**Crewed research submersible, 2,000 m**

**Who and why**
- A marine research institute takes two scientists and a pilot to the sea floor to look, film, sample and place instruments.
- It launches from its own ship and maintains the boat between dives. Two boats a year.

**Work**
- Depth 2,000 m; 8 hours of mixed cruising, hovering and sampling per charge.
- Each of the three has a window on the work site.
- Hold position against a 1-knot current from ahead; climb and descend under power.
- Lift 50 kg at 1.6 m reach, with a second hand to hold on or assist.
- Carry 200 kg of samples and instruments.

**Safety**
- Air for three people for the dive plus 96 hours.
- With all power lost: let go of anything gripped and gain 200 kg of lift.
- Get free of fouled propulsion.
- Boarding at sea: the rim round the open hatch stands 0.7 m above still water.

**Limits**
- Hangar: 7.0 m long, 3.5 m wide, 4.2 m high.
- 15 t in air.
- Rolls to 30 degrees on the surface.
- Salt water, sun, 0 to 35 °C; outside electrics IP68.

**Must fit**
- Ship's single-point hook with a 35 t shackle, 57 mm pin; reckon 2 g.
- Ship's 120 V DC supply.

**Standards**
- Windows to ASME PVHO-1.
- Every pressure hull proved at 1.25 times the depth.

**Maker**
- A submersible yard with general machining, plate, sheet, welding and plastics shops. Outside suppliers cover castings, forgings, mouldings, printed parts, springs, gears, heat treatment, electronics and subsea equipment.

**Design reasoning**

**1. What 2,000 m and the hook ask for**

Sea pressure is 1,025 x 9.81 x 2,000 = 20.1 MPa, and 25.1 MPa at the proof. I plan for 13 t in air, so the hook sees 13,000 x 9.81 x 2 = 255 kN. Anything that needn't hold air floods or is filled with oil; only people, ballast water, lamps and instruments get pressure hulls.

**2. A sphere for the crew**

A sphere 2,100 mm across seats three. With a 30 mm wall it carries 20.1 x 1,035 / (2 x 30) = 347 MPa, and about 360 at its inner face. A cylinder of that radius needs 60 mm for the same stress.

The steel is 42CrMo4, tempered to yield at 690 MPa. S355 at half its yield, which is 335 MPa in such thick plate, would need about 61 mm, some 3 t more. Classical elastic buckling, 1.21 E (t/R)², lies near 209 MPa; even a quarter of that is 2.6 times the working pressure.

The price is the welding. This steel is welded soft with preheat, then the whole sphere is quenched and tempered. Nothing is welded to the hull steel afterwards.

Five forged plates make the sphere: bottom, crown and three belt plates. The bow plate spans 120 degrees, so all three windows and both penetrator plates miss the belt seams. The windows are 90-degree acrylic cones, 100 mm thick, which the sea presses into their seats. They look 13 degrees down.

**3. Floating 13 tonnes level**

Batteries and drop weights lie low, foam lies high. About 3.6 m³ of foam at 385 kg/m³ (estimate) gives 3.6 x (1,025 - 385) = 2.3 t of lift.

An aft sphere of 780 mm radius and two nose spheres of 250 mm take ballast and trim water. Their walls of 23 and 8 mm carry 336 and 309 MPa. Two soft tanks in the brow are blown with air at the surface.

The open hatch would lie close to the water, so a trunk joins crown to deck and a sail rises to 3,380 mm above the skids.

**4. Two thrusters that tilt together**

Fixed thrusters for ahead and vertical would need at least three motors. A tail propeller with a rudder can't hover. Two ducted thrusters on one cross shaft turn through 90 degrees and steer by difference. They can't push sideways.

- Motor: 20 N m at 1,750 rpm is 3.7 kW. With a 254 mm propeller and 60% efficiency, thrust is (0.6 x 3,700 x √(4 x 1,025 x 0.0507))^(2/3), about 1.0 kN each.
- Need: 1 knot on 6.5 m² of front at a drag factor of 0.8 takes 0.7 kN.
- Shaft: 25 mm stainless, 22.7 mm in its seal's groove, carries 17 MPa there at the 40 N m peak. A pair of angular-contact bearings takes thrust both ways.
- Pod: filled with oil slightly over sea pressure, so neither housing nor shaft seal holds 20 MPa.
- Tilt: a 32/20 cylinder pulls 8.8 kN at 180 bar. Its shortest lever is 86 mm, giving 0.76 kN m; I rate it at 0.45. Two 40 kg thrusters hung 100 mm off the axis would need 0.08.

Notched bolts hold each pod; electric breakers part them if it is fouled.

**5. One long arm, one sliding arm**

The port arm measures 1.84 m from shoulder to grip. The starboard arm rides on a sliding boom and steadies the boat or assists. Both use the same wrist and hand.

| Axis, 50 kg held | Needs | Has |
|---|---|---|
| Shoulder, arm level | 1.4 kN m | 35.3 kN x 113 mm = 4.0 |
| Shoulder, 85 degrees up, forearm level | 0.7 | 1.6 |
| Shoulder, 35 degrees down, forearm level | 1.2 | 2.6 |
| Swing, boat listing 20 degrees | 0.5 | 1.0 |
| Elbow | 0.6 | 1.2 |
| Wrist pitch, yaw | 0.3, 0.2 | 0.5, 0.4 |
| Boom lift | 0.3 | 0.4 |

The boom is a 60 x 6 mm titanium tube. Fully out, 50 kg hangs 1.54 m past its front guide: 755 N m / 19,900 mm³ = 38 MPa, before the arm's own weight. Each jaw pad presses with about 12.7 / 2 x 28 / 102.5 = 1.7 kN, so at a friction of 0.3 two pads hold 1.0 kN. The camera's tilt needs under 5 N m and has 30.

**6. Eight hours at 120 V**

Lead-acid blocks stand in two oil-filled boxes, so no pressure hull has to carry them. Two strings of 120 V and 250 Ah hold 60 kWh. A mixed dive averaging 4.5 kW takes 36 kWh. Two further blocks feed the 24 V converters.

Sixty cells need about 60 x 2.4 = 144 V to charge, which the ship's 120 V can't give. So a step-up charger comes with the boat and stays in the hangar. It plugs into the battery outlets and gives each string 25 A. At 90% efficiency the two strings draw 2 x 144 x 25 / 0.9 = 8,000 W from the ship, or 67 A. Lower outputs of 24 and 29 V charge the converters' blocks and, through the open hatch, the cabin's battery.

**7. Coming home without power**

Two steel weights of 137 kg hang on pins. Released, they give 2 x 137 x (1 - 1,025/7,850) = 238 kg of lift. A hand pump in the cabin opens both jaws first, then draws both pins through its own line.

Oxygen is 3 x 3.5 l and 2 x 18 l at 200 bar: 9,300 l. Three people at 25 l/h use that in 124 hours. A separate 100 Ah battery runs both 8 W scrubbers for 120 hours on 80 Ah.

**8. Hanging from one eye**

The eye stands on a 40 mm yoke between two deck beams. At mid-span the yoke is 280 mm deep: 127.5 kN x 0.48 m / 523,000 mm³ = 117 MPa in S355. The deck beams are bolted to sphere and frame with M20.

**9. Making two a year**

- **Crew sphere:** forged plates, openings bored, seams bevelled. Seats are left 0.3 mm proud and ground after the quench.
- **Small spheres and hatch dome:** spun warm, welded, then heat-treated.
- **Frame:** sawn tube, mostly 80 mm square, and laser-cut plate in S355. Square tubes closed by welding get flood holes.
- **Fairing:** ASA sheet, vacuum-formed where it curves twice, otherwise bent hot or left flat. Formed pieces have draft; long panels have 9 mm holes for M6, since plastic grows more than steel.
- **Arms:** laser-cut titanium plates, welded, holes reamed afterwards. Shims fill the forks.
- **Thrusters:** turned aluminium, spun ducts, investment-cast propellers.
- **Bought:** cylinders, actuators, motors, pumps, valves, penetrators, batteries, charger, lamps, cameras, foam cut to size.

**10. Lines that move**

Power cables have slack at the tilt shaft. Each arm's hoses and sensor leads share one sleeve; the boom's sleeve hangs in a bight that takes up its stroke. Cables at the starboard penetrators hang in long loops, so that they can be unplugged.

**11. Assembly and service**

1. Weld the frame from the skids up.
2. Fit weights, releases, air bottles and machinery.
3. Weld, heat-treat and grind the crew sphere; weld pads and trunk flange to its mild-steel fittings. Fit out the cabin through the hatch, then lower the sphere in.
4. Fit the tilt shaft and cylinder.
5. Slide in the aft sphere and batteries from astern.
6. Lower the deck frame with foam, soft tanks and trim spheres.
7. Screw on fairing, deck and sail.
8. Add thrusters, lights, arms and tray; weigh, trim and dive in steps.

Side panels unscrew for access to the machinery. A manhole opens the aft sphere for survey.

**12. Check against the brief**

- Depth: mean wall stresses met, at most 347 MPa and 434 at the proof, against a yield of 690. Beside openings I estimate up to 520 MPa, three quarters of yield. The proof makes that 650, only 6% under yield, so these places must be worked out by finite elements, and thickened if need be, before the plates are ordered; then to be tested at the proof.
- Proof at 1.25 times the depth: still to be done on the crew, aft and trim spheres and on every lamp and instrument housing.
- Windows: built as PVHO-1 cones; their thickness has to be worked out from the standard for 20.1 MPa and 35 °C; certification to be tested.
- Three people, three windows: met.
- Air for 104 hours: oxygen met, 124 hours. Scrubbing missed: the spare absorbent has no stowage yet. The cabin needs dry bins for 104 hours' worth, sized from its maker's figures, at some cost in legroom; then scrubbing is to be tested.
- 8 hours: to be tested. Both thrusters at full power draw about 2 x 3.7 / 0.85 = 8.7 kW, which empties the batteries in under 7.
- 1 knot, climbing and descending: to be tested; thrust is nearly three times the estimated drag ahead.
- 50 kg at 1.6 m: met, 1.84 m.
- Payload 200 kg: the boat floats about 240 kg by estimate; to be tested at weighing. The tray is reckoned for 1 kN, about 100 kg at 1 g, and the rest has no place: missed. Tray, runners and hangers must be strengthened for the hook's 2 g, 200 x 9.81 x 2 = 3.9 kN. Only 240 - 200 = 40 kg of lift is spare, so foam must be added for the weight of this, the releases and the absorbent, and the trim worked out again.
- Emergency lift 200 kg: met, 238 kg.
- Letting go and shedding fouled thrusters: to be tested.
- Hatch rim 0.7 m: about 0.87 m by estimate; to be tested afloat.
- Size: met, 6.26 x 3.12 x 3.71 m over the foremost push core, ducts and beacon, in a hangar of 7.0 x 3.5 x 4.2 m.
- Mass 15 t: 13 t planned, but not shown yet; the pieces' masses have to be added up, and the boat is to be weighed.
- Hook, 2 g: shackle fits, its 57 mm pin in a 65 mm hole, and the yoke is met at 117 MPa, where S355 this thick yields at 345. Deck beams and top beam reach an estimated 160 and 185 MPa, to be tested by a proof lift.
- Ship's 120 V: met as the boat's voltage. The charger steps it up to the 144 V that sixty cells need; charging is to be tested on the ship, whose supply must give 67 A for the strings and some more for the lower outputs.
- IP68, weather and 30-degree roll: to be tested.

Arms and tray can't be shed, so a snag could hold three people on the sea floor. Both must hang on notched bolts with electric breakers, as the pods do, with hoses and cables that pull apart; the bolts' loads have to be worked out.

Trade-offs I accept: batteries can't be shed. The ballast pump moves 4 l/min, so trimming out 200 kg takes about 50 minutes. A weld repair to a hull means another furnace run.

To the buyer: the model that follows doesn't yet have the absorbent bins, the releases for arms and tray, the stronger tray, the added foam or the charger. Nobody dives in the boat before the bins and releases are in and tried. The rest must be ready by handover.

design.py (build123d, millimetres) builds the pieces and their assembly, and ends with product, the parts list, where each made piece names the folder of its shop programs. Its other words: bodies: what moves as one, the first standing still; joins: how the copies of a body hold; joints: a tree, each at 0 in the pose drawn; stops: copies that meet at the end of a range; loops: pins that close a linkage; springs: their two ends; cables: drawn only; order: each copy with the way it comes from, and how far; show: about six seconds of the product at work; carries: the load of its use; yearly: how many are made in a year; spec: the ratings, loads, sizes and flows of such a product; drives: what moves each axis; tools: tool points with their payload; balances: it walks, flies, swims or balances. Part 1 of 7:

FILE: design.py
"""X runs forward from the centre of the crew sphere, y to port, z up from the soles of the skids."""

import math
from collections import defaultdict
from contextlib import contextmanager
from functools import cache

from build123d import *


SIDES = (-1, 1)  # starboard, port
UP, DOWN, FORE, AFT, PORT, STARBOARD = (0, 0, 1), (0, 0, -1), (1, 0, 0), (-1, 0, 0), (0, 1, 0), (0, -1, 0)
CLEAR = {3: 3.4, 4: 4.5, 5: 5.5, 6: 6.6, 8: 9, 10: 11, 12: 13.5, 16: 17.5, 20: 22}  # ISO 273 clearance holes
PITCH = {3: 0.5, 4: 0.7, 5: 0.8, 6: 1, 8: 1.25, 10: 1.5, 12: 1.75, 16: 2, 20: 2.5}  # ISO 261 coarse threads
WASHER_D, WASHER_T, WIDE_HOLE = 18, 1.6, 9  # for M6 in long plastic panels, which grow more than the frame
GRIND, FACING = 0.3, 3  # what the wheel takes off a ground face, and the cutter off a seat after welding
GROOVE_W, GROOVE_DEPTH = 3.8, 2.35  # for 3 mm O-rings

# Crew sphere. At 2000 m its wall carries 360 MPa, under 0.6 of its yield as tempered; coaming and inserts carry 380,
# and the wall beside them up to 520.
HULL_R, HULL_WALL, HULL_Z = 1050, 30, 1450
BAND = 3  # large spheres are conical bands of so many degrees, within 0.4 of round
BELT_H, BELT_SPAN, ROOT_GAP = 640, 120, 0.18  # three belt plates lie between crown and bottom
ROOT_FACE, SEAM_VEE, INSERT_VEE, VEE_DEPTH = 3, 55, 40, 45  # single-V seams, gouged and sealed from the back
PORT_AZIMUTHS, PORT_DIP = (-29, 0, 29), 13
INSERT_D, INSERT_H, INSERT_FROM = 420, 150, 930
WINDOW_BORE, WINDOW_D, WINDOW_T, WINDOW_LAND = 140, 344, 100, 2  # a 90 degree cone to ASME PVHO-1
PORT_RING_D, PORT_RING_BORE, PORT_RING_T, PORT_SCREW_R, PORT_SCREWS = 410, 324, 10, 193, 8
PORT_RECESS_D, PORT_RECESS_H, PORT_GASKET_T = 368, 4, 5  # the ring squeezes the gasket by a fifth, on window and insert
PLATE_AZIMUTH, PLATE_RISE, PLATE_D, PLATE_H, PLATE_FROM = 35, 8, 200, 70, 1000  # penetrator plates
PENETRATOR_R, PENETRATORS, PENETRATOR_H = 62, 7, 45
PAD_L, PAD_T, PAD_HOLES = 200, 30, (-70, 70)
FOOT_X, STOOL_X, GUSSET_T, GUSSET_W = 170, 330, 20, 72

# Hatch
COAMING_D, COAMING_BORE, COAMING_H, COAMING_Z = 660, 500, 200, 2370
DOG_LUG_R, DOG_LUG_W, DOG_LUG_T, DOG_RAMP_L, DOG_RAMP_ANGLE = 215, 110, 20, 30, 5
SEAL_D, SEAL_CORD, SEAL_GROOVE_W, SEAL_GROOVE_H = 537, 7, 8.5, 6
HATCH_D, HATCH_BORE, HATCH_RING_T = 580, 480, 30
DOME_T, DOME_BORE, DOME_CROWN, DOME_KNUCKLE, DOME_SKIRT = 20, 500, 480, 45, 10
BOSS_D, BOSS_H, BOSS_RISE, VENT_AT, VENT_HEAD_H = 110, 60, 15, (-25, 25), 22
SPINDLE_D, SPINDLE_PLAY, SPINDLE_NECK_D, SPINDLE_LEAD, SPINDLE_FLANGE, SPINDLE_SEAL_ZS = 25, 0.1, 21, 15, (32, 6), (20, 40)
HANDLE_D, HANDLE_L, HANDLE_RISE, DOG_COLLAR_D, DOG_COLLAR_H, DOG_NECK_H, DOG_PIN_D = 16, 300, 46, 40, 60, 30, 6
DOG_L, DOG_W, DOG_T, DOG_THREAD, DOG_TAKE_UP, DOG_POST_D = 470, 50, 25, 20, 12, 16
WHEEL_D, WHEEL_RIM, WHEEL_BORE, WHEEL_HUB_H = 250, 22, 16, 30
HINGE_X, HINGE_RISE, HINGE_T, HINGE_EYE, HINGE_TAIL, HINGE_FLOAT, HATCH_SWING = -320, 90, 12, 25, 60, 1, 100
CATCH_R, CATCH_PIN_D, CATCH_STROKE = 34, 10, 8
SPRING_WIRE, SPRING_COIL, SPRING_W, SPRING_LEGS, SPRING_BAR_D, SPRING_BAR_AT, MANDREL_D = 12, 72, 120, (54, 66), 16, 45, 46
SEAT_Z = COAMING_Z + COAMING_H - FACING

# The trunk joins crown and deck, so that the sail keeps the sea off the open hatch.
TRUNK_R, TRUNK_WALL, TRUNK_Z, TRUNK_BORE, TRUNK_FLANGE_T, TRUNK_GASKET, TRUNK_SCREW_R, TRUNK_SCREWS = 430, 5, 2410.1, 800, 8, (3, 2.4), 414, 16
TRUNK_SEAM, SEACOCK_D, SEACOCK_STUB, SEACOCK_Z = 0.5, 60, 12, 2485

# Aft sphere (the hard ballast tank) and trim spheres
AFT_R, AFT_WALL, AFT_X, AFT_Z = 780, 23, -2480, 1700
AFT_FLANGE_L, AFT_FLANGE_T, AFT_BOLTS = 560, 20, (-220, 0, 220)
MANHOLE_D, MANHOLE_BORE, MANHOLE_H, MANHOLE_FROM, MANHOLE_SEAL_D = 520, 400, 100, 680, 424
COVER_D, COVER_T, COVER_BOLT_R, COVER_BOLTS = 500, 60, 236, 12
TRIM_R, TRIM_WALL, TRIM_X, TRIM_Y, TRIM_Z = 250, 8, 1050, 265, 2240
POLE_D, POLE_H, POLE_TAP_H, AFT_POLE_RISE, TRIM_BEAM_H, TRIM_SPACER = 60, 50, 32, 10, 60, (40, 20)
HALF_BEVEL, HALF_ROOT_FACE = 30, 2  # the halves meet in a V that opens outward

TUBE, TUBE_WALL, THIN_WALL, TUBE_CORNER = 80, 8, 6, 2  # the last is the radius inside its corners
SLEEVE_SIZE, FLOOD_D, FLOOD_FROM = (30, 18), 12, 55  # crush sleeves carry the bolts through a tube; the sea floods every square tube
SIDE_Y, SKIN = 950, 6  # outer face of the after body, and the fairing's wall
TRUSS_Y = SIDE_Y - SKIN - TUBE / 2
RAIL_Y = TRUSS_Y - TUBE
BEARER_Z, SILL_Z, RAIL_Z, LOW_Z, TOP_Z = 310, 500, 620, 930, 1650
LOW_X, TOP_X, SILL_X, RAIL_X = (-2380, -610), (-2900, -750), (-2790, -820), (-900, 1480)
POST_XS, TAIL_POST_Z, HANGER_X, DROP_POST_X = (-2340, -1405, -790), 1130, -860, -2700
LOW_BEAM_XS, TIE_XS = (-1900, -1010), (-740, 800, 1440)
HOOP_XS = (-2860, -2340, -1700)
SILL_STRAP, STRAP_BAR = ((-2620, 460), (-2320, 890)), (12, 60)
ANODE, ANODE_XS = (200, 60, 30), (-2150, -1650, -1150)
SKID_Y, SKID_W, SKID_T, SKID_BEND_R, SKID_CORNERS = 914, 260, 12, 30, (110, 45)
SKID_LINE = [(-2110, 70), (-1960, 0), (260, 0), (540, 160)]  # heel, sole, upturned nose
SKID_BEAM_X, SKID_BEAM_W, SKID_BEAM_H = (-1920, 210), 200, 60
LEG_D, LEG_RAKE, LEG_XS = 100, 345, (-1690, -335)
BRACE_D, BRACE_WALL, BRACE_XS = 48, 5, (-1590, -1000)
STAY_D, STAY_Y, STAY_FOOT_X, STAY_HEAD_XS = 25, 840, -230, (440, 970)
TIE_EYE_XS, TIE_EYE_Z = (-2230, -930), 985
DECK_Y, DECK_BEAM_H, DECK_BEAM_Z, DECK_BEAM_X = 480, 120, 2500, (-1505, 1534)
STUB_XS, STUB_L, STUB_BOLTS, STUB_PAD_Y, OUTER_PAD_Y, DECK_PAD, KEY_HOLE = (-1240, -700, -330, 480, 720, 1240), 640, (620, 980), 800, 1045, 50, 25
STUB_Z = DECK_BEAM_Z + DECK_BEAM_H / 2 + TUBE / 2
DECK_Z = STUB_Z + TUBE / 2
TOP_BEAM_H, DECK_POST_WALL, DECK_SLEEVE_SIZE = 160, 10, (35, 22)

# The lift. At 2 g the eye takes 255 kN, and yoke, keeled deck beams and top beam carry 120, 160 and 185 MPa.
YOKE_X, YOKE_T, YOKE_FOOT, KEEL_X, KEEL_T, KEEL_H = -850, 40, 2360, (-1290, -450), 20, 120
EYE_Z, EYE_R, EYE_HOLE, EYE_SLOT_H = 2790, 80, 65, 200  # for the 57 mm pin of a 35 t shackle
SHACKLE_ROOM = (-720, 600, 110)  # the pocket in the sail's foot: its front, width and depth

SEAM, GLUE_LINE, SCREW_EDGE, EDGE_R, DRAFT = 2, 0.15, 20, 40, 1.25
BROW_SEAM_X, BROW_AFT_X, NOSE_X, BROW_Y, BROW_TOP, BROW_FOOT, NOSE_CORNER = 600, -450, 1620, 1170, 2680, 1900, 380
CHINE_Z, BEVEL_Y, INBOARD_Y = 1985, 1040, 525
CHIN_Y = 1200
CHIN_ROWS = [(550, 1548, 2002), (825, 1712, 2036), (1100, 1872, 2094), (1375, 2070, 2190), (1650, 2315, 2335)]  # x, z amidships, z at CHIN_Y
SHOULDER_X, SHOULDER_TOP, SHOULDER_CHINE, SHOULDER_R, SHOULDER_WALL = (-1520, -430), 2652, 2085, 55, 7
STRAP_X, STRAP_Y, STRAP_Z, STRAP_L, STRAP_H, STRAP_T, STRAP_SCREWS = -430, BROW_Y + 0.04, 2420, 250, 235, 5, (90, 90)
NUT_PLATE = (40, 220, 8)  # behind the skin
BATTEN_X, BATTEN_Z, BATTEN_W, BATTEN_T = -1340, (2115, 2595), 30, 3
VAULT_R, VAULT_TOP, VAULT_FRONT_X, TAIL_R, TAIL_LIP = 780, 2540, -1522, 600, 40
TAIL_X = HOOP_XS[0]
SKIRT_Z, SKIRT_REACH, SKIRT_WALL = 1130, 240, 5
SHAFT_GAP = (-1165, -895)  # the opening round the tilt shaft
PANEL_Z, PANEL_SCOOP = 890, [(-2560, 1075), (-2330, 890)]
PANEL_XS = [-2780 + 160 * k for k in range(13)]
POST_SCREW_ZS = (1050, 1200, 1350, 1500)
GUSSET_SCREW_Z, POST_GUSSET_SCREW_X, FRONT_POST_SCREW_ZS, PANEL_GUSSET_T = 1565, 30, (990, 1050), 10
TILT_GUSSET_X, TILT_GUSSET_Z = -1300, 1440
TILT_GUSSET_SCREWS = [*((x, GUSSET_SCREW_Z) for x in (-1258, -1142, -898, -848)), (-1070, 1470), (-924, 1470)]
PANEL_SLOTS = [(-1920, 1257, 390, 45, 0), (-1155, 1240, 260, 85, 90), (-1597, 1094, 56, 50, 0)]  # x, z, length, width, angle
FLARE_ROWS = [(-735, 950, 950), (-560, 978, 951), (-385, 1028, 949), (-210, 1067, 946), (-35, 1086, 944), (140, 1090, 944)]  # x, y at the sphere's equator, y at FLARE_REACH off it
FLARE_REACH, FLARE_Z, FLARE_STEP = 620, (850, 1895), (45, 1430, 1510)
FLARE_LEG_X = -600  # aft of here its foot clears the front leg
FLARE_POST_D, FLARE_POST_AZIMUTH, FLARE_POST_RISE, FLARE_POST_PLAY = 30, 92, 19.5, 0.25  # two posts on the sphere hold each flare's front edge
FLARE_PORTHOLE, FLARE_GAP = [(-400, 1830), (-300, 1780), (-215, 1620), (-385, 1680)], [(-740, 1440), (-590, 1180), (-490, 970), (-715, 970)]
SAIL_R, SAIL_STRETCH, SAIL_TOP, SAIL_RIM_H, SAIL_RIM_W = 430, 150, 3380, 45, 75
SAIL_FOOT_R, SAIL_FOOT_STRETCH, SAIL_FOOT_H, SAIL_FOOT_LEAN, SAIL_FOOT_LIP = 488, 470, 165, 6, 30
PORTHOLE_AZIMUTH, PORTHOLE_Z, PORTHOLE_D, PORTHOLE_BORE, PORTHOLE_L, PANE_D, PANE_T = 66, 2975, 200, 155, 36, 170, 10
SAIL_Z = DECK_Z + SKIN

# Buoyancy and soft ballast
FOAM_DENSITY, FOAM_GAP = 385e-9, 22  # kg a cubic mm; how far foam stays inside the fairing's outer face
FOAMS = {"Shoulder foam": (800, 610, 420), "Wing foam": (560, 440, 190), "Bow foam": (220, 870, 200), "Crown foam": (510, 870, 140)}
NOSE_FOAM_X, NOSE_FOAM_Y, NOSE_FOAM_Z, CHIN_FOAM_W = 560, 530, 2020, 1020
MID_FOAM_X, MID_FOAM_W, MID_FOAM_Z, NECK_FOAM_X = (-1495, -985), 860, 1880, -640
BAY_FOAM_X, BAY_FOAM_W, BAY_FOAM_Z = (-1685, -1125), 1700, (1310, 1660)
SADDLE_FOAM_X, BELLY_FOAM_W, WING_FOAM_AT = -1580, 1710, (-1200, 775)
BELLY_FOAM_FOOT = [(-3070, 1140), (-1960, 1140), (-1960, 1280), (-1700, 1280)]
TANK_X, TANK_L, TANK_WALL = 60, 980, 8
TANK_SECTION = [(550, 2560), (550, 2400), (935, 2025), (1150, 2025), (1150, 2560)]
VENT_PIPE_Y, VENT_PIPE_Z = 535, 2405
TANK_VENT_Y, TANK_FLOOD_Y, TANK_FLOOD_XS, VALVE_BOSS = 700, 1030, (-300, -100, 100, 300), (60, 32)

# Batteries
TUB_X, TUB_Y, TUB_L, TUB_W, TUB_H, TUB_WALL, TUB_LIP = -1830, 392, 1800, 760, 458, 8, 36
TUB_CORNER, TUB_DRAFT, LID_T, LID_CORD, LID_GROOVE_W, LID_GROOVE_H, LID_GROOVE_IN, LID_BOLT_IN, LID_PITCH = 60, 3, 12, 6, 7.5, 4.7, 22.5, 12, 210
LID_BOLTS = [(k * LID_PITCH, s * (TUB_W / 2 - LID_BOLT_IN)) for k in range(-4, 5) for s in SIDES] + [(s * (TUB_L / 2 - LID_BOLT_IN), k * LID_PITCH) for k in (-1, 0, 1) for s in SIDES]
LID_GLAND, LID_BELLOWS, STEM_L, FUSE_D, FUSE_H = (-800, 0), (-500, 0), 22, 30, 18
OUTLET_THREAD, OUTLET_D, OUTLET_H, OUTLET_NUT = 36, 64, 60, (46, 8)
BLOCK, BLOCKS, TERMINAL_Y, TERMINAL_D, TERMINAL_H = (232, 584, 410), 7, 230, 22, 14  # ten 2 V cells to a block
WEDGE_T, WEDGE_HOOK, WEDGE_DROP, WEDGE_SQUEEZE, END_WEDGE_Y, KEEPER_D, KEEPER_Y, KEEPER_PLAY = 20, 30, 150, 1, 120, 60, 300, 2
BATTERY_RAIL_YS, BATTERY_RAIL_H, CHOCK_X, CHOCK_T, CHOCK_BOLT_X, CHOCK_BOLT_YS = (-640, -150, 150, 640), 40, (780, 900), 25, 872, (-20, 20)
TUB_Z = BEARER_Z + TUBE / 2 + BATTERY_RAIL_H

# Machinery bay
BAY_X, BAY_W, BAY_T = (-1940, -970), 1700, 8
BAY_Z = LOW_Z + TUBE / 2 + BAY_T
BOTTLE_D, BOTTLE_L, BOTTLE_X, BOTTLE_PITCH, BOTTLE_RISE, CRADLE_Y, CRADLE_T, CRADLE_GAP = 230, 1300, -1590, 280, 135, 400, 20, 60
UNIT_X, UNIT_W, UNIT_FOOT_T = -1175, 220, 10
UNITS = {"Junction box": (-620, 400), "Hydraulic power unit": (-100, 600), "Valve manifold": (370, 300), "Ballast pump": (690, 300)}  # y, length

# Drop weights
WEIGHT_Y, WEIGHT_W, WEIGHT_H, WEIGHT_T, WEIGHT_Z, WEIGHT_PIN_Z, LATCH_T, LATCH_STROKE = 340, 620, 190, 150, 280, 525, 12, 40
EMERGENCY_VALVE, EMERGENCY_BOLT_Y = (80, 120, 52), 45

# Thrusters, along their own z from the tilt axis, propeller down
TILT_X, TILT_Z, THRUSTER_Y, TILT_SHAFT_D, TILT_RANGE = -1050, 1800, 1370, 60, 90
POD_D, POD_Z, POD_TOP, POD_SCREW_R = 146, (-15, 140), 292, 67
STATOR_D, STATOR_BORE, STATOR_Z, AIR_GAP = 122, 88, (8, 108), 1
SPIGOT_D, SPIGOT_H, CAP_SCREW_Z = 126, 25, 148  # the screws lie on the sea's side of the seal
PROP_SHAFT_D, ROTOR_SEAT_D = 25, 40
THRUST_BEARING, THRUST_BEARING_Z, GUIDE_BEARING, GUIDE_BEARING_Z = (25, 47, 12), -29, (20, 42, 12), 120  # 7005 pair and 6004
RETAINER_SCREW_R, SLEEVE_D, SHAFT_SEAL_Z = 32, 30, -42
SLEEVE_SEAL_Z, SLEEVE_CORD, SLEEVE_GROOVE, OIL_PLUG_R = -56, 1.5, (2, 1.15), 23
HUB_D, HUB_H, HUB_Z, PROP_D, PROP_PITCH, BLADES = 70, 50, -90, 254, 180, 4
BLADE_ROWS = [(28, 34, 11), (62, 64, 8), (96, 86, 6), (130, 92, 4)]  # radius, width, thickness
KEY = (8, 7, 32)  # DIN 6885 A
DUCT_T, DUCT_SEAM_Z, THROAT_R, DUCT_LIP_R, DUCT_CORNER = 4, -55, 133, 129, 8
BELL_R, BELL_H, EXIT_R, EXIT_H, THROAT_H = 184, 104, 159, 226, 75
STRUTS, STRUT_T, STRUT_Z = 3, 8, (-10, 40)
CLAMP_Z, CLAMP_H, CLAMP_W, CLAMP_EAR, CLAMP_GAP, CLAMP_BOLT_X = 80, 50, 80, 105, 2, 92
BRACKET_Y, BRACKET_T, BRACKET_BOLT_R, NECK_BOLT_X = 195, 20, 19, 22
BOLT_BREAKER_D, BOLT_BREAKER_L, BREAK_BOLT_L = 28, 30, 75  # two notched bolts hold each thruster, and part when it is fouled
BUSH_D, BLOCK_W, BLOCK_T, BLOCK_BOLTS, COLLAR_T = 72, 180, 50, (-68, 68), 20
CRANK_R, CRANK_Y, TILT_ANCHOR = 130, 640, (-1520, 1745)

# Cylinders (bore, rod, stroke, closed from pin to pin, pin) and their pins
PIN_D, LIFT_PIN_D, EYE_W, LUG_T, LUG_R, PLAY, PIN_PLAY = 20, 30, 30, 12, 24, 0.5, 0.8
TILT_CYLINDER, LIFT_CYLINDER, BOOM_CYLINDER = (32, 20, 200, 372, PIN_D), (50, 25, 210, 416, LIFT_PIN_D), (40, 25, 600, 790, PIN_D)
PIN_GRIPS = {"Short pin": 55, "Anchor pin": 118, "Long pin": 142, "Hinge pin": 174}
PIN_GRIPS |= {"Lift anchor pin": PIN_GRIPS["Anchor pin"], "Lift rod pin": PIN_GRIPS["Long pin"]}
KEEPERS = {PIN_D: ("Pin washer", 24, 2, 8, 16), LIFT_PIN_D: ("Lift pin washer", 37, 3, 12, 20)}  # an ISO 7093 washer with its sizes, and its screw

# Rotary actuators: case diameter and height, flange length and width, bolt, bolt places, output diameter. Two dowels carry the torque of each face.
LARGE_SWIVEL = dict(d=160, h=140, flange=(220, 220), bolt=16, bolts=(85, 85), out=130, out_bolt=12, out_bolts=25, dowels=((-55, 0), (55, 0)))
SMALL_SWIVEL = dict(d=90, h=80, flange=(140, 90), bolt=8, bolts=(58, 24), out=76, out_bolt=6, out_bolts=22, dowels=((0, -30), (0, 30)))
# Through-shaft actuators: case diameter, width over the shaft, foot's distance and length, bolts, shaft
ELBOW_ACTUATOR = dict(d=120, w=120, foot=70, ears=170, bolt=10, bolts=(72, 32), shaft=84, shaft_bolt=12, shaft_bolts=20, dowels=(-33, 33))
WRIST_ACTUATOR = dict(d=90, w=80, foot=55, ears=140, bolt=8, bolts=(58, 24), shaft=60, shaft_bolt=8, shaft_bolts=14, dowels=(-23, 23))
FOOT_T, DOWEL_D, DOWEL_SEAT, DOWEL_L, DOWEL_HOLE_H = 12, 8, 7.97, 20, 14
SHIM_T = 1  # a welded fork is so much wider on each side than its shaft; the shims are picked or ground to fill it

# Port arm, wrists and hands
ARM_X, ARM_Y, SHELF_T = 1620, 560, 20
SHOULDER_OFFSET, SHOULDER_RISE, UPPER_ARM, FOREARM, WRIST = 120, 167, 850, 480, 130
ARM_RAISED, ELBOW_FOLDED, WRIST_TURNED = 70, 160, 80
ARM_PLATE_T, ARM_BACK, ARM_BELLY, ARM_WEB = 10, 66, 40, (135, 715)
TURRET_D, TURRET_T, LIFT_ANCHOR, LIFT_LUG = 180, 20, (43, -107), (520, -12)
FORK_L, FORK_W, FORK_T, MOUNT_T, MOUNT_W, LINK_WALL = 95, 70, 10, 12, 116, 5
JAW_CASE, JAW_CASE_H, JAW_FLANGE_T, JAW_BASE_T, JAW_SLOT, JAW_BODY_H, JAW_STROKE, JAW_BOLT_X = 64, 45, 8, 12, 34, 62, 14, 26
FINGER_PIVOT, FINGER_L, FINGER_T, JAW_PIN_D, JAW_TANG, JAW_PAD = (42, 28), 125, 12, 10, 8, (45, 34, 12)
PAD_VEE = (36, 8, 6)  # the groove across a jaw pad: mouth, depth and root radius

# Starboard arm on its boom
BOOM_Y, BOOM_Z, BOOM, BOOM_X, BOOM_OUT, BOOM_LINK = -935, 790, 60, (380, 1770), 450, 150
BED_X, BED_W, BED_T, GUIDE_XS, GUIDE_W, GUIDE_T, GUIDE_PLAY = (430, 1200), 220, 12, (640, 1130), 130, 50, 1.5  # the tube is as rolled, and painted
BOOM_ANCHOR_X, BOOM_CYLINDER_Z = 480, 915

# Light frame, tray and instruments
LIGHT_Y, LIGHT_Z, LIGHT_BAR_ZS, LIGHT_WALL, LIGHT_BOLT_ZS = 450, (1770, 2720), (1810, 2165, 2680), 5, (2470, 2530)
LIGHT_BOOM_L, LIGHT_BOOM_ANGLE, LIGHT_BOOM_LAMPS, LIGHT_BAR_YS = 1340, 25, (420, 1020), (-300, 0, 300)
LAMP, CAMERA, LAMP_RISE, LAMP_BACK, GLASS_T = (110, 150), (90, 180), 70, 35, 10  # housings: diameter, length
RUNNER_Y, RUNNER_D, RUNNER_WALL, RUNNER_BEND_R = 500, 45, 6, 180
RUNNER_LINE, RUNNER_ENDS = [(420, 390), (900, 390), (1280, 185)], {-1: 2640, 1: 2200}  # the port arm works past the shorter one
RUNNER_CAP_L, HANGER_Y, HANGER_T, HANGER_W, HANGER_BOLTS = 95, 330, 12, 110, (-25, 25)
TRAY_X, TRAY_W, TRAY_T = (1520, 2620), 1040, 4
BASKET_X, BASKET_Y, BASKET_W, BASKET_H, BASKET_T, MESH_PITCH, MESH_HOLE = (1760, 2610), -60, 560, 450, 3, 60, 28
TRAY_LAMP, STAND_T, STAND_W, STAND_REACH = (2000, -425, 690), 8, 60, 150
CANISTER, CANISTER_D, CANISTER_L, CANISTER_BOLTS, CANISTER_PLATE = (2320, -430, 370), 160, 380, (40, 120), (120, 6)
HOLSTERS, HOLSTER_D, HOLSTER_WALL, HOLSTER_RUN = ((2540, -495), (1580, -495)), 50, 3, 170
MARKER_D, MARKER_RISE, CAMERA_Y = 305, 250, -170
BEACON_D, BEACON_AT, BEACON_H, BEACON_HEAD_H, BEACON_SADDLE_ZS = 125, (-100, -545, 2830), 620, 255, (3030, 3240)
AERIAL_D, AERIAL_AZIMUTH, AERIAL_R, AERIAL_Z, AERIAL_SADDLE_ZS = 45, -83, 495, (2950, 3400), (2985, 3270)
SONAR_D, SONAR_R, SONAR_H, SONAR_ZS, SONAR_SADDLES = 150, 535, 195, (2870, 3230), (25, 70)
CHEEK_X, CHEEK_Z, CHEEK_Y, CHEEK_T = (424, 555), (2830, 3070), 85, 3  # a guard on each side of the sonar
SADDLE_T, SADDLE_RING, SADDLE_PLAY, TELEPHONE_X, TELEPHONE_BOLT_Y, WHIP_AT = 15, 12, 0.2, -1110, 100, (360, -90)
TRAY_Z = RUNNER_LINE[-1][1] + RUNNER_D / 2 + TRAY_T

# Cabin
FLOOR_D, FLOOR_T, FLOOR_STRIP = 1300, 6, 420  # three boards, each of which passes the hatch
FLOOR_POST_ANGLE, FLOOR_POST_D, FLOOR_POST_TOP, BUFFER_H, BUFFER_STUD = 31.5, 40, 640, 30, 23
JOIST, JOIST_WALL, JOIST_L, JOIST_SCREW_Y = 40, 6, 940, 55
FLOOR_Z = FLOOR_POST_TOP + BUFFER_H + JOIST + FLOOR_T
BENCH_L, BENCH_Y, BENCH_W, BENCH_H, BENCH_T, LIP, SHEET_T = 540, 400, 300, 240, 4, 35, 3
SPARE_D, SPARE_L, SPARE_PAD, SPARE_SQUEEZE = 204, 770, (40, 60, 6), 1  # the reserve oxygen, under the benches
CUSHION = (260, 280, 25)
CONSOLE_X, CONSOLE_W, CONSOLE_H, CONSOLE_FOOT, CONSOLE_TOP, CONSOLE_RIB, STOP_Y, BREAKER_YS, CHANGEOVER_Y = -590, 280, 720, 90, 130, 45, 80, (-100, -60, -20), 20
BOARD, BOARD_HOLES, BOARD_Y, BOARD_ZS, BOARDS, STANDOFF_H = (120, 80, 1.6), (55, 35), 68, (220, 340, 460), 5, 10
CONSOLE_COVER = (400, 272, 80)
RACK_X, RACK_W, RACK_H, OXYGEN_YS, OXYGEN_D, OXYGEN_L = -410, 130, 200, (-110, 0, 110), 100, 560
SCRUBBER_AT, SCRUBBER_D, SCRUBBER_H, SCRUBBER_BOLT_Y = (-460, 320), 130, 360, 78
RESERVE_X, RESERVE, RESERVE_BOLT_Y = -220, (170, 330, 420), 180
CONTROL_X, CONTROL, CONTROL_BOLT_Y = 490, (180, 300, 240), 165
PUMP_AT, PUMP_RAIL, PUMP_FOOT_T, PUMP_PORT, PUMP_PIVOT = (-70, 140), (30, 120, 12), 5, (75, 0, 42), (50, 0, 100)
CHANNELS, CHANNEL_PITCH, BOARD_PLUG_Y, BOARD_INLET_X, BOARD_BUS_X = 8, 12, 33, 46, 20

# The hand pump, as on its data sheet
HAND_PUMP_TANK = 60  # tank's diameter
HAND_PUMP_TANK_L = 183  # tank's length
HAND_PUMP_BASE = 110  # width over the feet
HAND_PUMP_HOLE = 9  # holes in the feet
HAND_PUMP_HX = [-169, 36]  # holes along x
HAND_PUMP_HY = 88  # holes apart, across
HAND_PUMP_LEVER = 430  # lever, from its pivot to its end
HAND_PUMP_PAD = [120, 30, 26]  # pedal or grip: length, width, thickness
HAND_PUMP_PORT = 15  # hose port's drilling
HAND_PUMP_PORT_Z = 42.0  # hose port's height


def polar(r, angle):
    return r * math.cos(math.radians(angle)), r * math.sin(math.radians(angle))


def slope(angle):
    return math.tan(math.radians(angle))


def leg(hypotenuse, side):
    return math.sqrt(hypotenuse**2 - side**2)


def spot(x, y, z, way=UP):
    """The place of a hole or screw, whose mouth or head looks that way."""
    return Plane((x, y, z), z_dir=way).location


def round_spots(r, count, z, start=0, way=UP):
    return [spot(*polar(r, start + 360 * k / count), z, way) for k in range(count)]


def corners(a, b):
    return [(i * a, j * b) for i in SIDES for j in SIDES]


STANDING, HANGING = (Align.CENTER, Align.CENTER, Align.MIN), (Align.CENTER, Align.CENTER, Align.MAX)


# Features that many pieces share. Each works on the piece that is being built.
def bore(spots, d, depth):
    with Locations(*spots):
        Cylinder(d / 2, depth, align=HANGING, mode=Mode.SUBTRACT)


def boss(spots, d, height):
    with Locations(*spots):
        Cylinder(d / 2, height, align=STANDING)


def block(xs, ys, zs, mode=Mode.ADD):
    with Locations([(sum(xs) / 2, sum(ys) / 2, sum(zs) / 2)]):
        Box(*(abs(b - a) for a, b in (xs, ys, zs)), mode=mode)


def both(size):
    return -size / 2, size / 2


def revolved(*profile, mode=Mode.ADD):
    """Turns a profile of (r, z) about z."""
    with BuildSketch(Plane.XZ) as section:
        Polygon(*profile, align=None)
    revolve(section.sketch, Axis.Z, mode=mode)


def square_tube(xs, w=TUBE, h=TUBE, wall=TUBE_WALL):
    with BuildSketch(Plane.YZ.offset(xs[0])) as section:
        RectangleRounded(w, h, wall + TUBE_CORNER)
        RectangleRounded(w - 2 * wall, h - 2 * wall, TUBE_CORNER, mode=Mode.SUBTRACT)
    extrude(section.sketch, xs[1] - xs[0])


def folded(line, radius, t, width, closed=False):
    """Sheet that lies left of a line of (x, z), bent to an inner radius at each corner, centred on y."""
    points = [Vector(*p) for p in line]
    ways = [(b - a).normalized() for a, b in zip(points, points[1:] + points[:closed])]
    lefts = [Vector(-w.Y, w.X) for w in ways]
    with BuildSketch(Plane.XZ) as section:
        with BuildLine():
            for shift in (0, t):
                last = points[0] + lefts[0] * shift
                for k in range(1, len(ways)):
                    turn = ways[k - 1].cross(ways[k]).Z
                    r = radius + (t - shift if turn > 0 else shift)
                    corner = points[k] + (lefts[k - 1] + lefts[k]) * (shift / (1 + ways[k - 1].dot(ways[k])))
                    reach = r * slope(ways[k - 1].get_angle(ways[k]) / 2)
                    if (corner - ways[k - 1] * reach - last).length > 1e-6:
                        Line(last, corner - ways[k - 1] * reach)
                    last = corner + ways[k] * reach
                    TangentArc(corner - ways[k - 1] * reach, last, tangent=ways[k - 1])
                Line(last, points[-1] + lefts[-1] * shift)
            Line(points[0], points[0] + lefts[0] * t)
            Line(points[-1], points[-1] + lefts[-1] * t)
        make_face()
    extrude(section.sketch, width / 2, both=True)


def strut_place(foot, head, y):
    """A member in a fore-and-aft plane, with its own x from foot (x, z) to head."""
    way = Vector(head[0] - foot[0], 0, head[1] - foot[1])
    return Plane((foot[0], y, foot[1]), x_dir=way, z_dir=way.cross(Vector(PORT))).location


def strut(section, foot, head, seat=UP):
    """A sawn member whose head is cut level and whose foot is cut to a seat."""
    length, own = math.dist(foot, head), Plane(strut_place(foot, head, 0))
    with BuildPart() as part:
        extrude(Plane.YZ.offset(-200) * section, length + 400)
        for x, way in ((0, Vector(seat)), (length, Vector(DOWN))):
            split(bisect_by=Plane((x, 0, 0), z_dir=(way.dot(own.x_dir), 0, way.dot(own.z_dir))))
    return part.part


def annulus(d, bore_d=0):
    with BuildSketch() as section:
        Circle(d / 2)
        if bore_d:
            Circle(bore_d / 2, mode=Mode.SUBTRACT)
    return section.sketch


def ring(d, bore_d, h):
    with BuildPart() as part:
        extrude(annulus(d, bore_d), h)
    return part.part


def dowel(d, length):
    with BuildPart() as part:
        Cylinder(d / 2, length, align=STANDING)
        chamfer(part.edges().filter_by(GeomType.CIRCLE), d / 10)
    return part.part


def lug(eye, r, base, t=LUG_T, hole=PIN_D):
    """A plate on z = 0 that runs from its base points out round an eye."""
    with BuildPart() as part:
        with BuildSketch():
            Polygon(*outline_to_eye(eye, r, base), align=None)
            with Locations(eye):
                Circle(r)
                Circle(hole / 2, mode=Mode.SUBTRACT)
        extrude(amount=t)
    return part.part


def tangent_point(point, eye, r, hand):
    away = Vector(*point) - Vector(*eye)
    x, y = polar(r, math.degrees(math.atan2(away.Y, away.X) + hand * math.acos(r / away.length)))
    return eye[0] + x, eye[1] + y


def outline_to_eye(eye, r, base):
    """The base points, anticlockwise, and the tangents from their ends to an eye."""
    return [*base, tangent_point(base[-1], eye, r, 1), tangent_point(base[0], eye, r, -1)]


# Fairing. These pieces are drawn where they stand, on the port side; each body is the solid inside a skin, less a wall.
VAULT_LINE = [(SIDE_Y, TOP_Z + SEAM / 2), (SIDE_Y, VAULT_TOP), (-SIDE_Y, VAULT_TOP), (-SIDE_Y, TOP_Z + SEAM / 2)]
HOOP_FOOT = TOP_Z + TUBE / 2 - TUBE_WALL - TUBE_CORNER + leg(TUBE_WALL + TUBE_CORNER, TUBE_WALL + TUBE_CORNER - SKIN)  # on the corner of a longeron
HOOP_LINE = [(SIDE_Y - SKIN, HOOP_FOOT), (SIDE_Y - SKIN, VAULT_TOP - SKIN), (SKIN - SIDE_Y, VAULT_TOP - SKIN), (SKIN - SIDE_Y, HOOP_FOOT)]
ATHWART = Rot(0, 0, 90)  # lays a folded section across the boat


def hoop_spots(x, inset=0):
    """Screws round a hoop, in a section drawn by folded()."""
    y0, z0, r = SIDE_Y - VAULT_R, VAULT_TOP - VAULT_R, VAULT_R - inset
    arcs = [spot(s * (y0 + polar(r, a)[0]), -x, z0 + polar(r, a)[1], (s * polar(1, a)[0], 0, polar(1, a)[1])) for s in SIDES for a in (10, 35, 60)]
    return [*arcs, spot(0, -x, VAULT_TOP - inset)]


def side_spots(points, sides=(1,)):
    return [spot(x, s * SIDE_Y, z, (0, s, 0)) for s in sides for x, z in points]


def vault_spots(xs, hoops):
    rows = [(x, TOP_Z + SCREW_EDGE) for x in PANEL_XS if xs[0] < x < xs[1]]
    return side_spots(rows, SIDES) + [ATHWART * s for x in hoops for s in hoop_spots(x)]


AFT_VAULT_X, MID_VAULT_X = (TAIL_X + SEAM / 2, HOOP_XS[1] - SEAM / 2), (HOOP_XS[1] + SEAM / 2, SHAFT_GAP[0])
AFT_VAULT_SPOTS = vault_spots(AFT_VAULT_X, (TAIL_X + SCREW_EDGE, HOOP_XS[1] - SCREW_EDGE))
MID_VAULT_SPOTS = vault_spots((MID_VAULT_X[0], MID_VAULT_X[1] - SCREW_EDGE), (HOOP_XS[1] + SCREW_EDGE, HOOP_XS[2] + SCREW_EDGE))
ON_DRAFT = Pos(0, 0, (TAIL_LIP - SCREW_EDGE + WASHER_D / 2) * slope(DRAFT))  # the tail's lips widen toward their edges
TAIL_CAP_SPOTS = [ATHWART * s * ON_DRAFT for s in hoop_spots(TAIL_X - SCREW_EDGE)]
SKIRT_SPOTS = [s * ON_DRAFT * Pos(0, 0, SKIRT_WALL - SKIN) for s in side_spots([(TAIL_X - SCREW_EDGE, z) for z in POST_SCREW_ZS[1:]], SIDES)]
LOW_SCREW_XS = [x for x in PANEL_XS if TIE_EYE_XS[0] + 80 < x < TIE_EYE_XS[1] - 80]
PANEL_SCREWS = [*((x, TOP_Z - SCREW_EDGE) for x in PANEL_XS), *((x, LOW_Z) for x in LOW_SCREW_XS), *((TAIL_X + SCREW_EDGE, z) for z in POST_SCREW_ZS[1:]), *((x - SCREW_EDGE, z) for x in POST_XS[::2] for z in POST_SCREW_ZS[1:])]
FLARE_SCREWS = [(POST_XS[2] + SCREW_EDGE, z) for z in POST_SCREW_ZS]
PANEL_SCREWS += [*TILT_GUSSET_SCREWS, *((POST_XS[0] + k * (TUBE / 2 + POST_GUSSET_SCREW_X), GUSSET_SCREW_Z) for k in (-1, 0, 1)), *((POST_XS[2] - SCREW_EDGE, z) for z in FRONT_POST_SCREW_ZS)]
STRAP_SPOTS = [spot(STRAP_X + x, BROW_Y, STRAP_Z + z, PORT) for x, z in corners(*STRAP_SCREWS)]  # two in the shoulder, two in the brow
FAR = 3000


def convex(faces, wall):
    """The solid inside some faces, each a point and its outward normal."""
    with BuildPart() as part:
        Box(4 * FAR, 4 * FAR, 4 * FAR)
        for point, normal in faces:
            split(bisect_by=Plane(point, z_dir=normal).offset(-wall), keep=Keep.BOTTOM)
    return part.part


def skin(body, xs, ys, zs, wall=SKIN):
    """The wall of a body, trimmed to a box."""
    add(body(0))
    add(body(wall), mode=Mode.SUBTRACT)
    block(xs, ys, zs, Mode.INTERSECT)


def root_edges(part, z):
    """Where a body rises from its flange."""
    return next(face for face in part.faces().filter_by(Plane.XY) if abs(face.center().Z - z) < 0.01).inner_wires()[0].edges()


def nose_spot(x, y):
    """On top of the nose, which falls away from the seam."""
    return spot(x, y, BROW_TOP - (x - BROW_SEAM_X) * slope(DRAFT), (slope(DRAFT), 0, 1))


def chin(wall):
    """All that lies above the nose's rising underside."""
    sections = []
    for k, (x, middle, edge) in enumerate(CHIN_ROWS):
        a, b = CHIN_ROWS[max(k - 1, 0)], CHIN_ROWS[min(k + 1, len(CHIN_ROWS) - 1)]
        across = slope(2 * math.degrees(math.atan((edge - middle) / CHIN_Y)))
        middle += wall * math.hypot(1, (b[1] - a[1]) / (b[0] - a[0]))
        edge += wall * math.hypot(1, (b[2] - a[2]) / (b[0] - a[0]), across)
        with BuildSketch(Plane.YZ.offset(x)) as section:
            with BuildLine():
                Spline((-CHIN_Y, edge), (0, middle), (CHIN_Y, edge))
                Polyline((CHIN_Y, edge), (CHIN_Y, FAR), (-CHIN_Y, FAR), (-CHIN_Y, edge))
            make_face()
        sections.append(section.sketch.face())
    return Solid.make_loft([face.outer_wire() for face in sections])


@cache
def nose_body(wall):
    lean = slope(DRAFT)
    sides = [((BROW_SEAM_X, s * BROW_Y, 0), (lean, s, 0)) for s in SIDES]
    with BuildPart() as part:
        add(convex([*sides, ((BROW_SEAM_X, 0, BROW_TOP), (lean, 0, 1)), ((NOSE_X, 0, 0), FORE), ((0, 0, 0), AFT), ((0, 0, 0), DOWN)], wall))
        fillet(part.edges().filter_by(Axis.Z).group_by(Axis.X)[-1], NOSE_CORNER - wall)
        fillet([e for e in part.faces().sort_by(Axis.Z)[-1].edges() if e.center().X > BROW_SEAM_X / 2], EDGE_R - wall)
        add(chin(wall), mode=Mode.INTERSECT)
        underside = part.faces().filter_by(GeomType.BSPLINE).sort_by(SortBy.AREA)[-1]
        fillet([e for e in underside.edges() if e.center().X > BROW_SEAM_X], EDGE_R - wall)
    return part.part


NOSE_BOLTS = [spot(NOSE_X, s * LIGHT_Y, z, FORE) for s in SIDES for z in LIGHT_BOLT_ZS]


def make_nose():
    with BuildPart() as part:
        skin(nose_body, (BROW_SEAM_X + SEAM, FAR), both(FAR), (BROW_FOOT, FAR))
        bore(NOSE_BOLTS, CLEAR[12], SKIN)
        bore([nose_spot(STUB_XS[4], s * STUB_PAD_Y) for s in SIDES], CLEAR[6], 2 * SKIN)
    return part.part


BROW_LINE = [(BEVEL_Y, BROW_FOOT), (BROW_Y, CHINE_Z), (BROW_Y, BROW_TOP), (INBOARD_Y, BROW_TOP)]
BROW_X = (BROW_AFT_X + BROW_SEAM_X) / 2
BROW_SCREWS = [(x, y) for x in STUB_XS[2:4] for y in (STUB_PAD_Y, OUTER_PAD_Y)]


def brow(side):
    """A hot-bent sheet; its own x is outboard."""
    with BuildPart() as part:
        folded(BROW_LINE, EDGE_R - SKIN, SKIN, BROW_SEAM_X - BROW_AFT_X)
        bore([spot(y, x - BROW_X, BROW_TOP) for x, y in BROW_SCREWS], CLEAR[6], SKIN)
        bore([spot(BROW_Y, side * (BROW_X - hole.position.X), hole.position.Z, FORE) for hole in STRAP_SPOTS[2:]], CLEAR[6], SKIN)
    return part.part


def make_starboard_brow():
    return brow(-1)


def make_port_brow():
    return brow(1)


def make_brow_end():
    """Closes the brow's aft end, clear of the crew sphere."""
    fall = (CHINE_Z - BROW_FOOT) / (BROW_Y - BEVEL_Y)
    with BuildPart() as part:
        with BuildSketch() as outline:
            Polygon((0, CHINE_Z - fall * BROW_Y), *BROW_LINE[1:3], (0, BROW_TOP), align=None)
            fillet(outline.vertices().group_by(Axis.X)[-1], EDGE_R)
            offset(amount=-SKIN, kind=Kind.INTERSECTION)
            with Locations((INBOARD_Y, BROW_FOOT + SKIN)):
                Rectangle(FAR, FAR, align=Align.MIN, mode=Mode.INTERSECT)
            with Locations((0, HULL_Z)):
                Circle(round(leg(HULL_R, BROW_AFT_X)) + 20, mode=Mode.SUBTRACT)
            with Locations((VENT_PIPE_Y, VENT_PIPE_Z - 7)):
                Circle(25, mode=Mode.SUBTRACT)  # passes the soft tank's air pipe and vent lead
        extrude(amount=SKIN)
    return part.part


def mirrored(piece, plane=Plane.XZ):
    with BuildPart() as part:
        add(piece.mirror(plane))
    return part.part


@cache
def shoulder_body(wall):
    lean = slope(DRAFT)
    faces = [((x, INBOARD_Y, 0), (s, lean, 0)) for s, x in zip(SIDES, SHOULDER_X)]
    faces += [((0, BROW_Y, SHOULDER_TOP), (0, lean, 1)), ((0, BROW_Y, SHOULDER_CHINE), (0, SHOULDER_CHINE - BROW_FOOT, SIDE_Y + 20 - BROW_Y))]
    with BuildPart() as part:
        add(convex([*faces, ((0, BROW_Y, 0), PORT), ((0, INBOARD_Y - 60, 0), STARBOARD)], wall))
        fillet([e for e in part.edges().filter_by(Axis.X) if e.center().Y > INBOARD_Y], SHOULDER_R - wall)
        fillet([e for e in part.edges() if e.center().Y > INBOARD_Y and abs(e.center().X - sum(SHOULDER_X) / 2) > EDGE_R], EDGE_R - wall)
    return part.part


def make_port_shoulder():
    """Open at the front, where it rounds in toward the brow. It is bonded to its foam, whose screws are reached through its top."""
    with BuildPart() as part:
        skin(shoulder_body, (-FAR, BROW_AFT_X - SEAM), (INBOARD_Y, FAR), (BROW_FOOT, FAR), SHOULDER_WALL)
        bore([spot(x, y, SHOULDER_TOP + 20) for x in STUB_XS[:2] for y in STUB_BOLTS], KEY_HOLE, 30)
        bore(STRAP_SPOTS[:2], CLEAR[6], SHOULDER_WALL)
    return part.part


def make_starboard_shoulder():
    return mirrored(make_port_shoulder())


def make_shoulder_strap():
    with BuildPart() as part:
        with BuildSketch():
            RectangleRounded(STRAP_L, STRAP_H, 10)
        extrude(amount=STRAP_T)
        bore([spot(x, y, STRAP_T) for x, y in corners(*STRAP_SCREWS)], CLEAR[6], STRAP_T)
    return part.part


def make_nut_plate():
    with BuildPart() as part:
        Box(*NUT_PLATE, align=STANDING)
        bore([spot(0, s * STRAP_SCREWS[1], NUT_PLATE[2]) for s in SIDES], 6, NUT_PLATE[2])
    return part.part


def make_shoulder_batten():
    with BuildPart() as part:
        Box(BATTEN_W, BATTEN_Z[1] - BATTEN_Z[0], BATTEN_T, align=STANDING)
    return part.part


@cache
def tail_body(wall):
    inset = wall - (TAIL_LIP + 100) * slope(DRAFT)
    with BuildPart() as part:
        with BuildSketch(Plane.YZ.offset(TAIL_X + 100)) as section:
            with Locations((0, VAULT_TOP - inset)):
                Rectangle(2 * (SIDE_Y - inset), VAULT_TOP - TOP_Z + 100, align=(Align.CENTER, Align.MAX))
            fillet(section.vertices().group_by(Axis.Y)[-1], VAULT_R - inset)
        extrude(amount=wall - 100 - TAIL_LIP - TAIL_R, taper=DRAFT)
        fillet(part.faces().sort_by(Axis.X)[0].edges().sort_by(Axis.Z)[1:], TAIL_R - wall)
    return part.part


def make_tail_cap():
    with BuildPart() as part:
        skin(tail_body, (-2 * FAR, TAIL_X - SEAM / 2), both(FAR), (TOP_Z + SEAM / 2, FAR))
        bore(TAIL_CAP_SPOTS, CLEAR[6], 2 * SKIN)
    return part.part

@cache
def skirt_body(wall):
    """Round in plan where it meets the tail cap, and drawn in toward its foot."""
    rake, x0, y0 = (TAIL_R - SKIRT_REACH) / (TOP_Z - SKIRT_Z), TAIL_X - TAIL_LIP, SIDE_Y - TAIL_R
    sections = []
    lean, front = slope(DRAFT), (TAIL_X + 100, SIDE_Y - wall + (TAIL_LIP + 100) * slope(DRAFT))
    for z in range(SKIRT_Z - 50, TOP_Z + 51, (TOP_Z - SKIRT_Z + 100) // 4):
        reach, points = SKIRT_REACH + rake * (z - SKIRT_Z), []
        for c, s in (polar(1, a) for a in range(0, 91, 5)):
            normal = Vector(-c / reach, s / TAIL_R).normalized()
            inset = normal * (wall * math.hypot(1, rake * c * normal.X))
            points.append((x0 - reach * c - inset.X, y0 + TAIL_R * s - inset.Y - lean * reach * c))
        with BuildSketch(Plane.XY.offset(z)) as section:
            with BuildLine():
                for side in SIDES:
                    Spline(*((x, side * y) for x, y in points), tangents=((0, side), (1, side * lean)))
                Line((points[0][0], -points[0][1]), points[0])
                Polyline(points[-1], front, (front[0], -front[1]), (x0, wall - SIDE_Y))
            make_face()
        sections.append(section.sketch)
    with BuildPart() as part:
        loft(sections)
    return part.part


def make_tail_skirt():
    with BuildPart() as part:
        skin(lambda wall: skirt_body(wall + SKIN - SKIRT_WALL), (-2 * FAR, TAIL_X - SEAM / 2), both(FAR), (SKIRT_Z, TOP_Z - SEAM / 2), SKIRT_WALL)
        bore(SKIRT_SPOTS, CLEAR[6], 2 * SKIN)
    return part.part


def vault(xs, spots, roof_to=None):
    """A hot-rolled sheet over the after body. Ahead of roof_to only its sides go on, under the shoulders."""
    with BuildPart() as part:
        folded(VAULT_LINE, VAULT_R - SKIN, SKIN, 4 * FAR)
        block(both(FAR), (-xs[0], -xs[1]), (0, FAR), Mode.INTERSECT)
        if roof_to:
            y, z = SIDE_Y - VAULT_R, VAULT_TOP - VAULT_R
            rise = BROW_FOOT - SEAM - z
            with BuildSketch(Plane.XZ):
                edge = [(y, z), (y + 2 * leg(VAULT_R, rise), z + 2 * rise), (y + VAULT_R, FAR)]
                Polygon(*edge, *((-a, b) for a, b in edge[::-1]), align=None)
            extrude(amount=roof_to, mode=Mode.SUBTRACT)
        bore([ATHWART.inverse() * s for s in spots], WIDE_HOLE, 2 * SKIN)
    return part.part


def make_aft_vault():
    return vault(AFT_VAULT_X, AFT_VAULT_SPOTS)


def make_mid_vault():
    return vault(MID_VAULT_X, MID_VAULT_SPOTS, VAULT_FRONT_X)


def make_side_panel():
    """Flat, with its own y along the boat's z."""
    aft, fore, top = TAIL_X + SEAM / 2, POST_XS[2] - SEAM / 2, TOP_Z - SEAM / 2
    with BuildPart() as part:
        with BuildSketch():
            with BuildLine():
                Polyline(PANEL_SCOOP[1], (fore, PANEL_Z), (fore, FLARE_Z[1]), (SHAFT_GAP[1], FLARE_Z[1]), (SHAFT_GAP[1], top), (aft, top), (aft, SKIRT_Z))
                ThreePointArc((aft, SKIRT_Z), *PANEL_SCOOP)
            make_face()
            for x, z, length, width, angle in PANEL_SLOTS:
                with Locations((x, z)):
                    SlotOverall(length, width, rotation=angle, mode=Mode.SUBTRACT)
            with Locations([(x, TIE_EYE_Z + 10) for x in TIE_EYE_XS]):
                SlotOverall(180, 115, rotation=90, mode=Mode.SUBTRACT)
        extrude(amount=SKIN)
        bore([spot(x, z, SKIN) for x, z in PANEL_SCREWS], WIDE_HOLE, SKIN)
    return part.part


@cache
def flare_body(wall):
    """Swells from the flat side out over the crew sphere."""
    sections = []
    for k, (x, middle, edge) in enumerate(FLARE_ROWS):
        a, b = FLARE_ROWS[max(k - 1, 0)], FLARE_ROWS[min(k + 1, len(FLARE_ROWS) - 1)]
        rise = [(q - p) / (b[0] - a[0]) * bool(k) for p, q in zip(a[1:], b[1:])]
        y_middle, y_edge = middle - wall * math.hypot(1, rise[0]), edge - wall * math.hypot(1, rise[1], 2 * (middle - edge) / FLARE_REACH)
        low, high, back = HULL_Z - FLARE_REACH, HULL_Z + FLARE_REACH, FLARE_ROWS[-1][2] - 40
        points = [(x, y_edge, low), (x, y_middle, HULL_Z), (x, y_edge, high)]
        sections.append(Wire([Edge.make_spline(points, parameters=[0, 0.5, 1]), *Wire.make_polygon([points[2], (x, back, high), (x, back, low), points[0]], close=False).edges()]))
    with BuildPart() as part:
        add(Solid.make_loft(sections))
        block((POST_XS[2] - 40, FLARE_ROWS[0][0]), (back, SIDE_Y - wall), (low, high))
    return part.part


def flare_post(side, level):
    """The place of a post that stands square on the sphere, and the spot of its screw on the flare."""
    way = (Rot(0, 0, FLARE_POST_AZIMUTH) * Rot(0, -FLARE_POST_RISE, 0) * Pos(FORE)).position
    foot = Vector(0, 0, HULL_Z) + way * HULL_R * math.cos(math.radians(BAND / 2))
    top, normal = flare_body(SKIN).find_intersection_points(Axis(foot, way))[-1]
    foot, way, top, normal = (Vector(v.X, side * v.Y, level * (v.Z - z) + z) for v, z in ((foot, HULL_Z), (way, 0), (top, HULL_Z), (normal, 0)))
    return Plane(foot, x_dir=normal - way * normal.dot(way), z_dir=way).location, spot(*(top + normal * SKIN), normal)


FLARE_POSTS = {s: [flare_post(s, level) for level in SIDES] for s in SIDES}


def make_flare_post():
    """Its top is sawn to the flare."""
    place, screw = FLARE_POSTS[1][1]
    seat = place.inverse() * screw * Pos(0, 0, -SKIN - FLARE_POST_PLAY)
    with BuildPart() as part:
        boss([Pos()], FLARE_POST_D, TUBE)
        split(bisect_by=Plane(seat), keep=Keep.BOTTOM)
        bore([seat], 6, 18)
    return part.part


def flare_cuts():
    """What the router takes out of a flare, in (x, z): the step in its front edge, a notch for the leg and two openings."""
    x, low, high = FLARE_STEP
    with BuildSketch() as cuts:
        for outline in ([(x, FLARE_Z[0] - 40), (FLARE_ROWS[-1][0] + 40, FLARE_Z[0] - 40), (FLARE_ROWS[-1][0] + 40, high + 30), (x, low)], FLARE_PORTHOLE[::-1], FLARE_GAP[::-1]):
            Polygon(*outline, align=None)
        with Locations((FLARE_LEG_X, PANEL_Z + SEAM)):
            Rectangle(240, 80, align=Align.MAX)
        fillet(cuts.vertices(), 12)
    return cuts.sketch


def make_port_flare():
    with BuildPart() as part:
        skin(flare_body, (POST_XS[2] + SEAM / 2, FLARE_ROWS[-1][0] - 10), (0, FAR), FLARE_Z)
        extrude(Plane.XZ * flare_cuts(), FAR, dir=PORT, mode=Mode.SUBTRACT)
        bore(side_spots(FLARE_SCREWS) + [screw * Pos(0, 0, 1) for _, screw in FLARE_POSTS[1]], CLEAR[6], 2 * SKIN)
    return part.part


def make_starboard_flare():
    return mirrored(make_port_flare())


# Deck and sail, drawn from the deck's top
def oval(r, stretch, z=0):
    """A plan that is round about the hatch and drawn out aft."""
    with BuildSketch(Plane.XY.offset(z)) as plan:
        with Locations((-stretch / 2, 0)):
            SlotCenterToCenter(stretch, 2 * r)
    return plan.sketch


DECK_SCREWS = [(x, s * DECK_Y) for x in (*STUB_XS[:2], STUB_XS[3]) for s in SIDES]
SAIL_SCREW_R = SAIL_FOOT_R + SAIL_FOOT_LIP - 11
SAIL_SCREWS = [(x - SAIL_FOOT_STRETCH * (x < 0), y) for x, y in (polar(SAIL_SCREW_R, a) for a in (-150, -110, -60, -20, 20, 60, 110, 150))]
TELEPHONE_SCREWS = [(TELEPHONE_X, s * TELEPHONE_BOLT_Y) for s in SIDES]
DECK_GLAND_AT = (-1100, -400)
DECK_LINE = [(BROW_SEAM_X, 0), (VAULT_FRONT_X + SEAM, 0), (VAULT_FRONT_X + SEAM, DECK_BEAM_Z - DECK_BEAM_H / 2 - SAIL_Z)]


def make_deck():
    with BuildPart() as part:
        folded(DECK_LINE, EDGE_R - SKIN, SKIN, 2 * (INBOARD_Y - SEAM))
        bore([spot(0, 0, 0)], TRUNK_BORE, SKIN)
        block((YOKE_X - EYE_R - 10, YOKE_X + EYE_R + 10), both(YOKE_T + 20), (-SKIN, 0), Mode.SUBTRACT)
        bore([*TRUNK_SPOTS, *(spot(x, y, 0) for x, y in DECK_SCREWS + TELEPHONE_SCREWS + SAIL_SCREWS)], CLEAR[6], SKIN)
        bore([spot(*DECK_GLAND_AT, 0)], 60, SKIN)
    return part.part


@cache
def sail_foot_body(wall):
    lean = slope(SAIL_FOOT_LEAN)
    with BuildPart() as part:
        extrude(oval(SAIL_FOOT_R + 20 * lean - wall * math.hypot(1, lean), SAIL_FOOT_STRETCH, -20), SAIL_FOOT_H + 20 - wall, taper=SAIL_FOOT_LEAN)
        fillet(part.edges().group_by(Axis.Z)[-1], 30 - wall)
        block((-FAR / 2, FAR / 3), both(FAR / 2), (-30, SKIN - wall))
        fillet(root_edges(part, SKIN - wall), SKIN + wall)
    return part.part


def shackle_pocket():
    with BuildSketch(Plane.XY.offset(SAIL_FOOT_H)) as plan:
        with Locations((SHACKLE_ROOM[0], 0)):
            RectangleRounded(SAIL_FOOT_R, SHACKLE_ROOM[1], 30, align=(Align.MAX, Align.CENTER))
    return plan.sketch


def make_sail_foot():
    with BuildPart() as part:
        skin(sail_foot_body, both(FAR), both(FAR), (0, FAR))
        extrude(oval(SAIL_FOOT_R + SAIL_FOOT_LIP, SAIL_FOOT_STRETCH), FAR, both=True, mode=Mode.INTERSECT)
        extrude(oval(SAIL_R, SAIL_STRETCH), FAR, mode=Mode.SUBTRACT)
        extrude(shackle_pocket(), -SHACKLE_ROOM[2], mode=Mode.SUBTRACT)
        bore([spot(x, y, SKIN) for x, y in SAIL_SCREWS], CLEAR[6], SKIN)
    return part.part


SAIL_WALL_H = SAIL_TOP - SAIL_RIM_H - GLUE_LINE - SAIL_Z
SAIL_LINE = [(-SAIL_STRETCH / 2, SAIL_R), (-SAIL_STRETCH - SAIL_R, SAIL_R), (-SAIL_STRETCH - SAIL_R, -SAIL_R), (SAIL_R, -SAIL_R), (SAIL_R, SAIL_R), (-SAIL_STRETCH / 2 + 0.5, SAIL_R)]


def round_sail(azimuth, z, r=SAIL_R):
    """A place on the sail's round front, with its own x pointing outward."""
    return Rot(0, 0, azimuth) * Pos(r, 0, z)


BEACON_SADDLES = [Pos(*BEACON_AT[:2], z) * Rot(0, 0, -90) for z in BEACON_SADDLE_ZS]
AERIAL_SADDLES = [round_sail(AERIAL_AZIMUTH, z, AERIAL_R) for z in AERIAL_SADDLE_ZS]
SONAR_SADDLES_AT = [round_sail(0, z + dz, SONAR_R) for z in SONAR_ZS for dz in SONAR_SADDLES]
SADDLE_REACH = {"Beacon saddle": -BEACON_AT[1] - SAIL_R, "Aerial saddle": AERIAL_R - SAIL_R, "Sonar saddle": SONAR_R - SAIL_R}
SADDLE_SCREWS = [place * spot(-reach - SKIN, 0, SADDLE_T / 2, AFT) for saddles, reach in zip((BEACON_SADDLES, AERIAL_SADDLES, SONAR_SADDLES_AT), SADDLE_REACH.values()) for place in saddles]
SAIL_PLACE = Pos(0, 0, SAIL_Z + SAIL_WALL_H / 2) * Rot(-90, 0, 0)
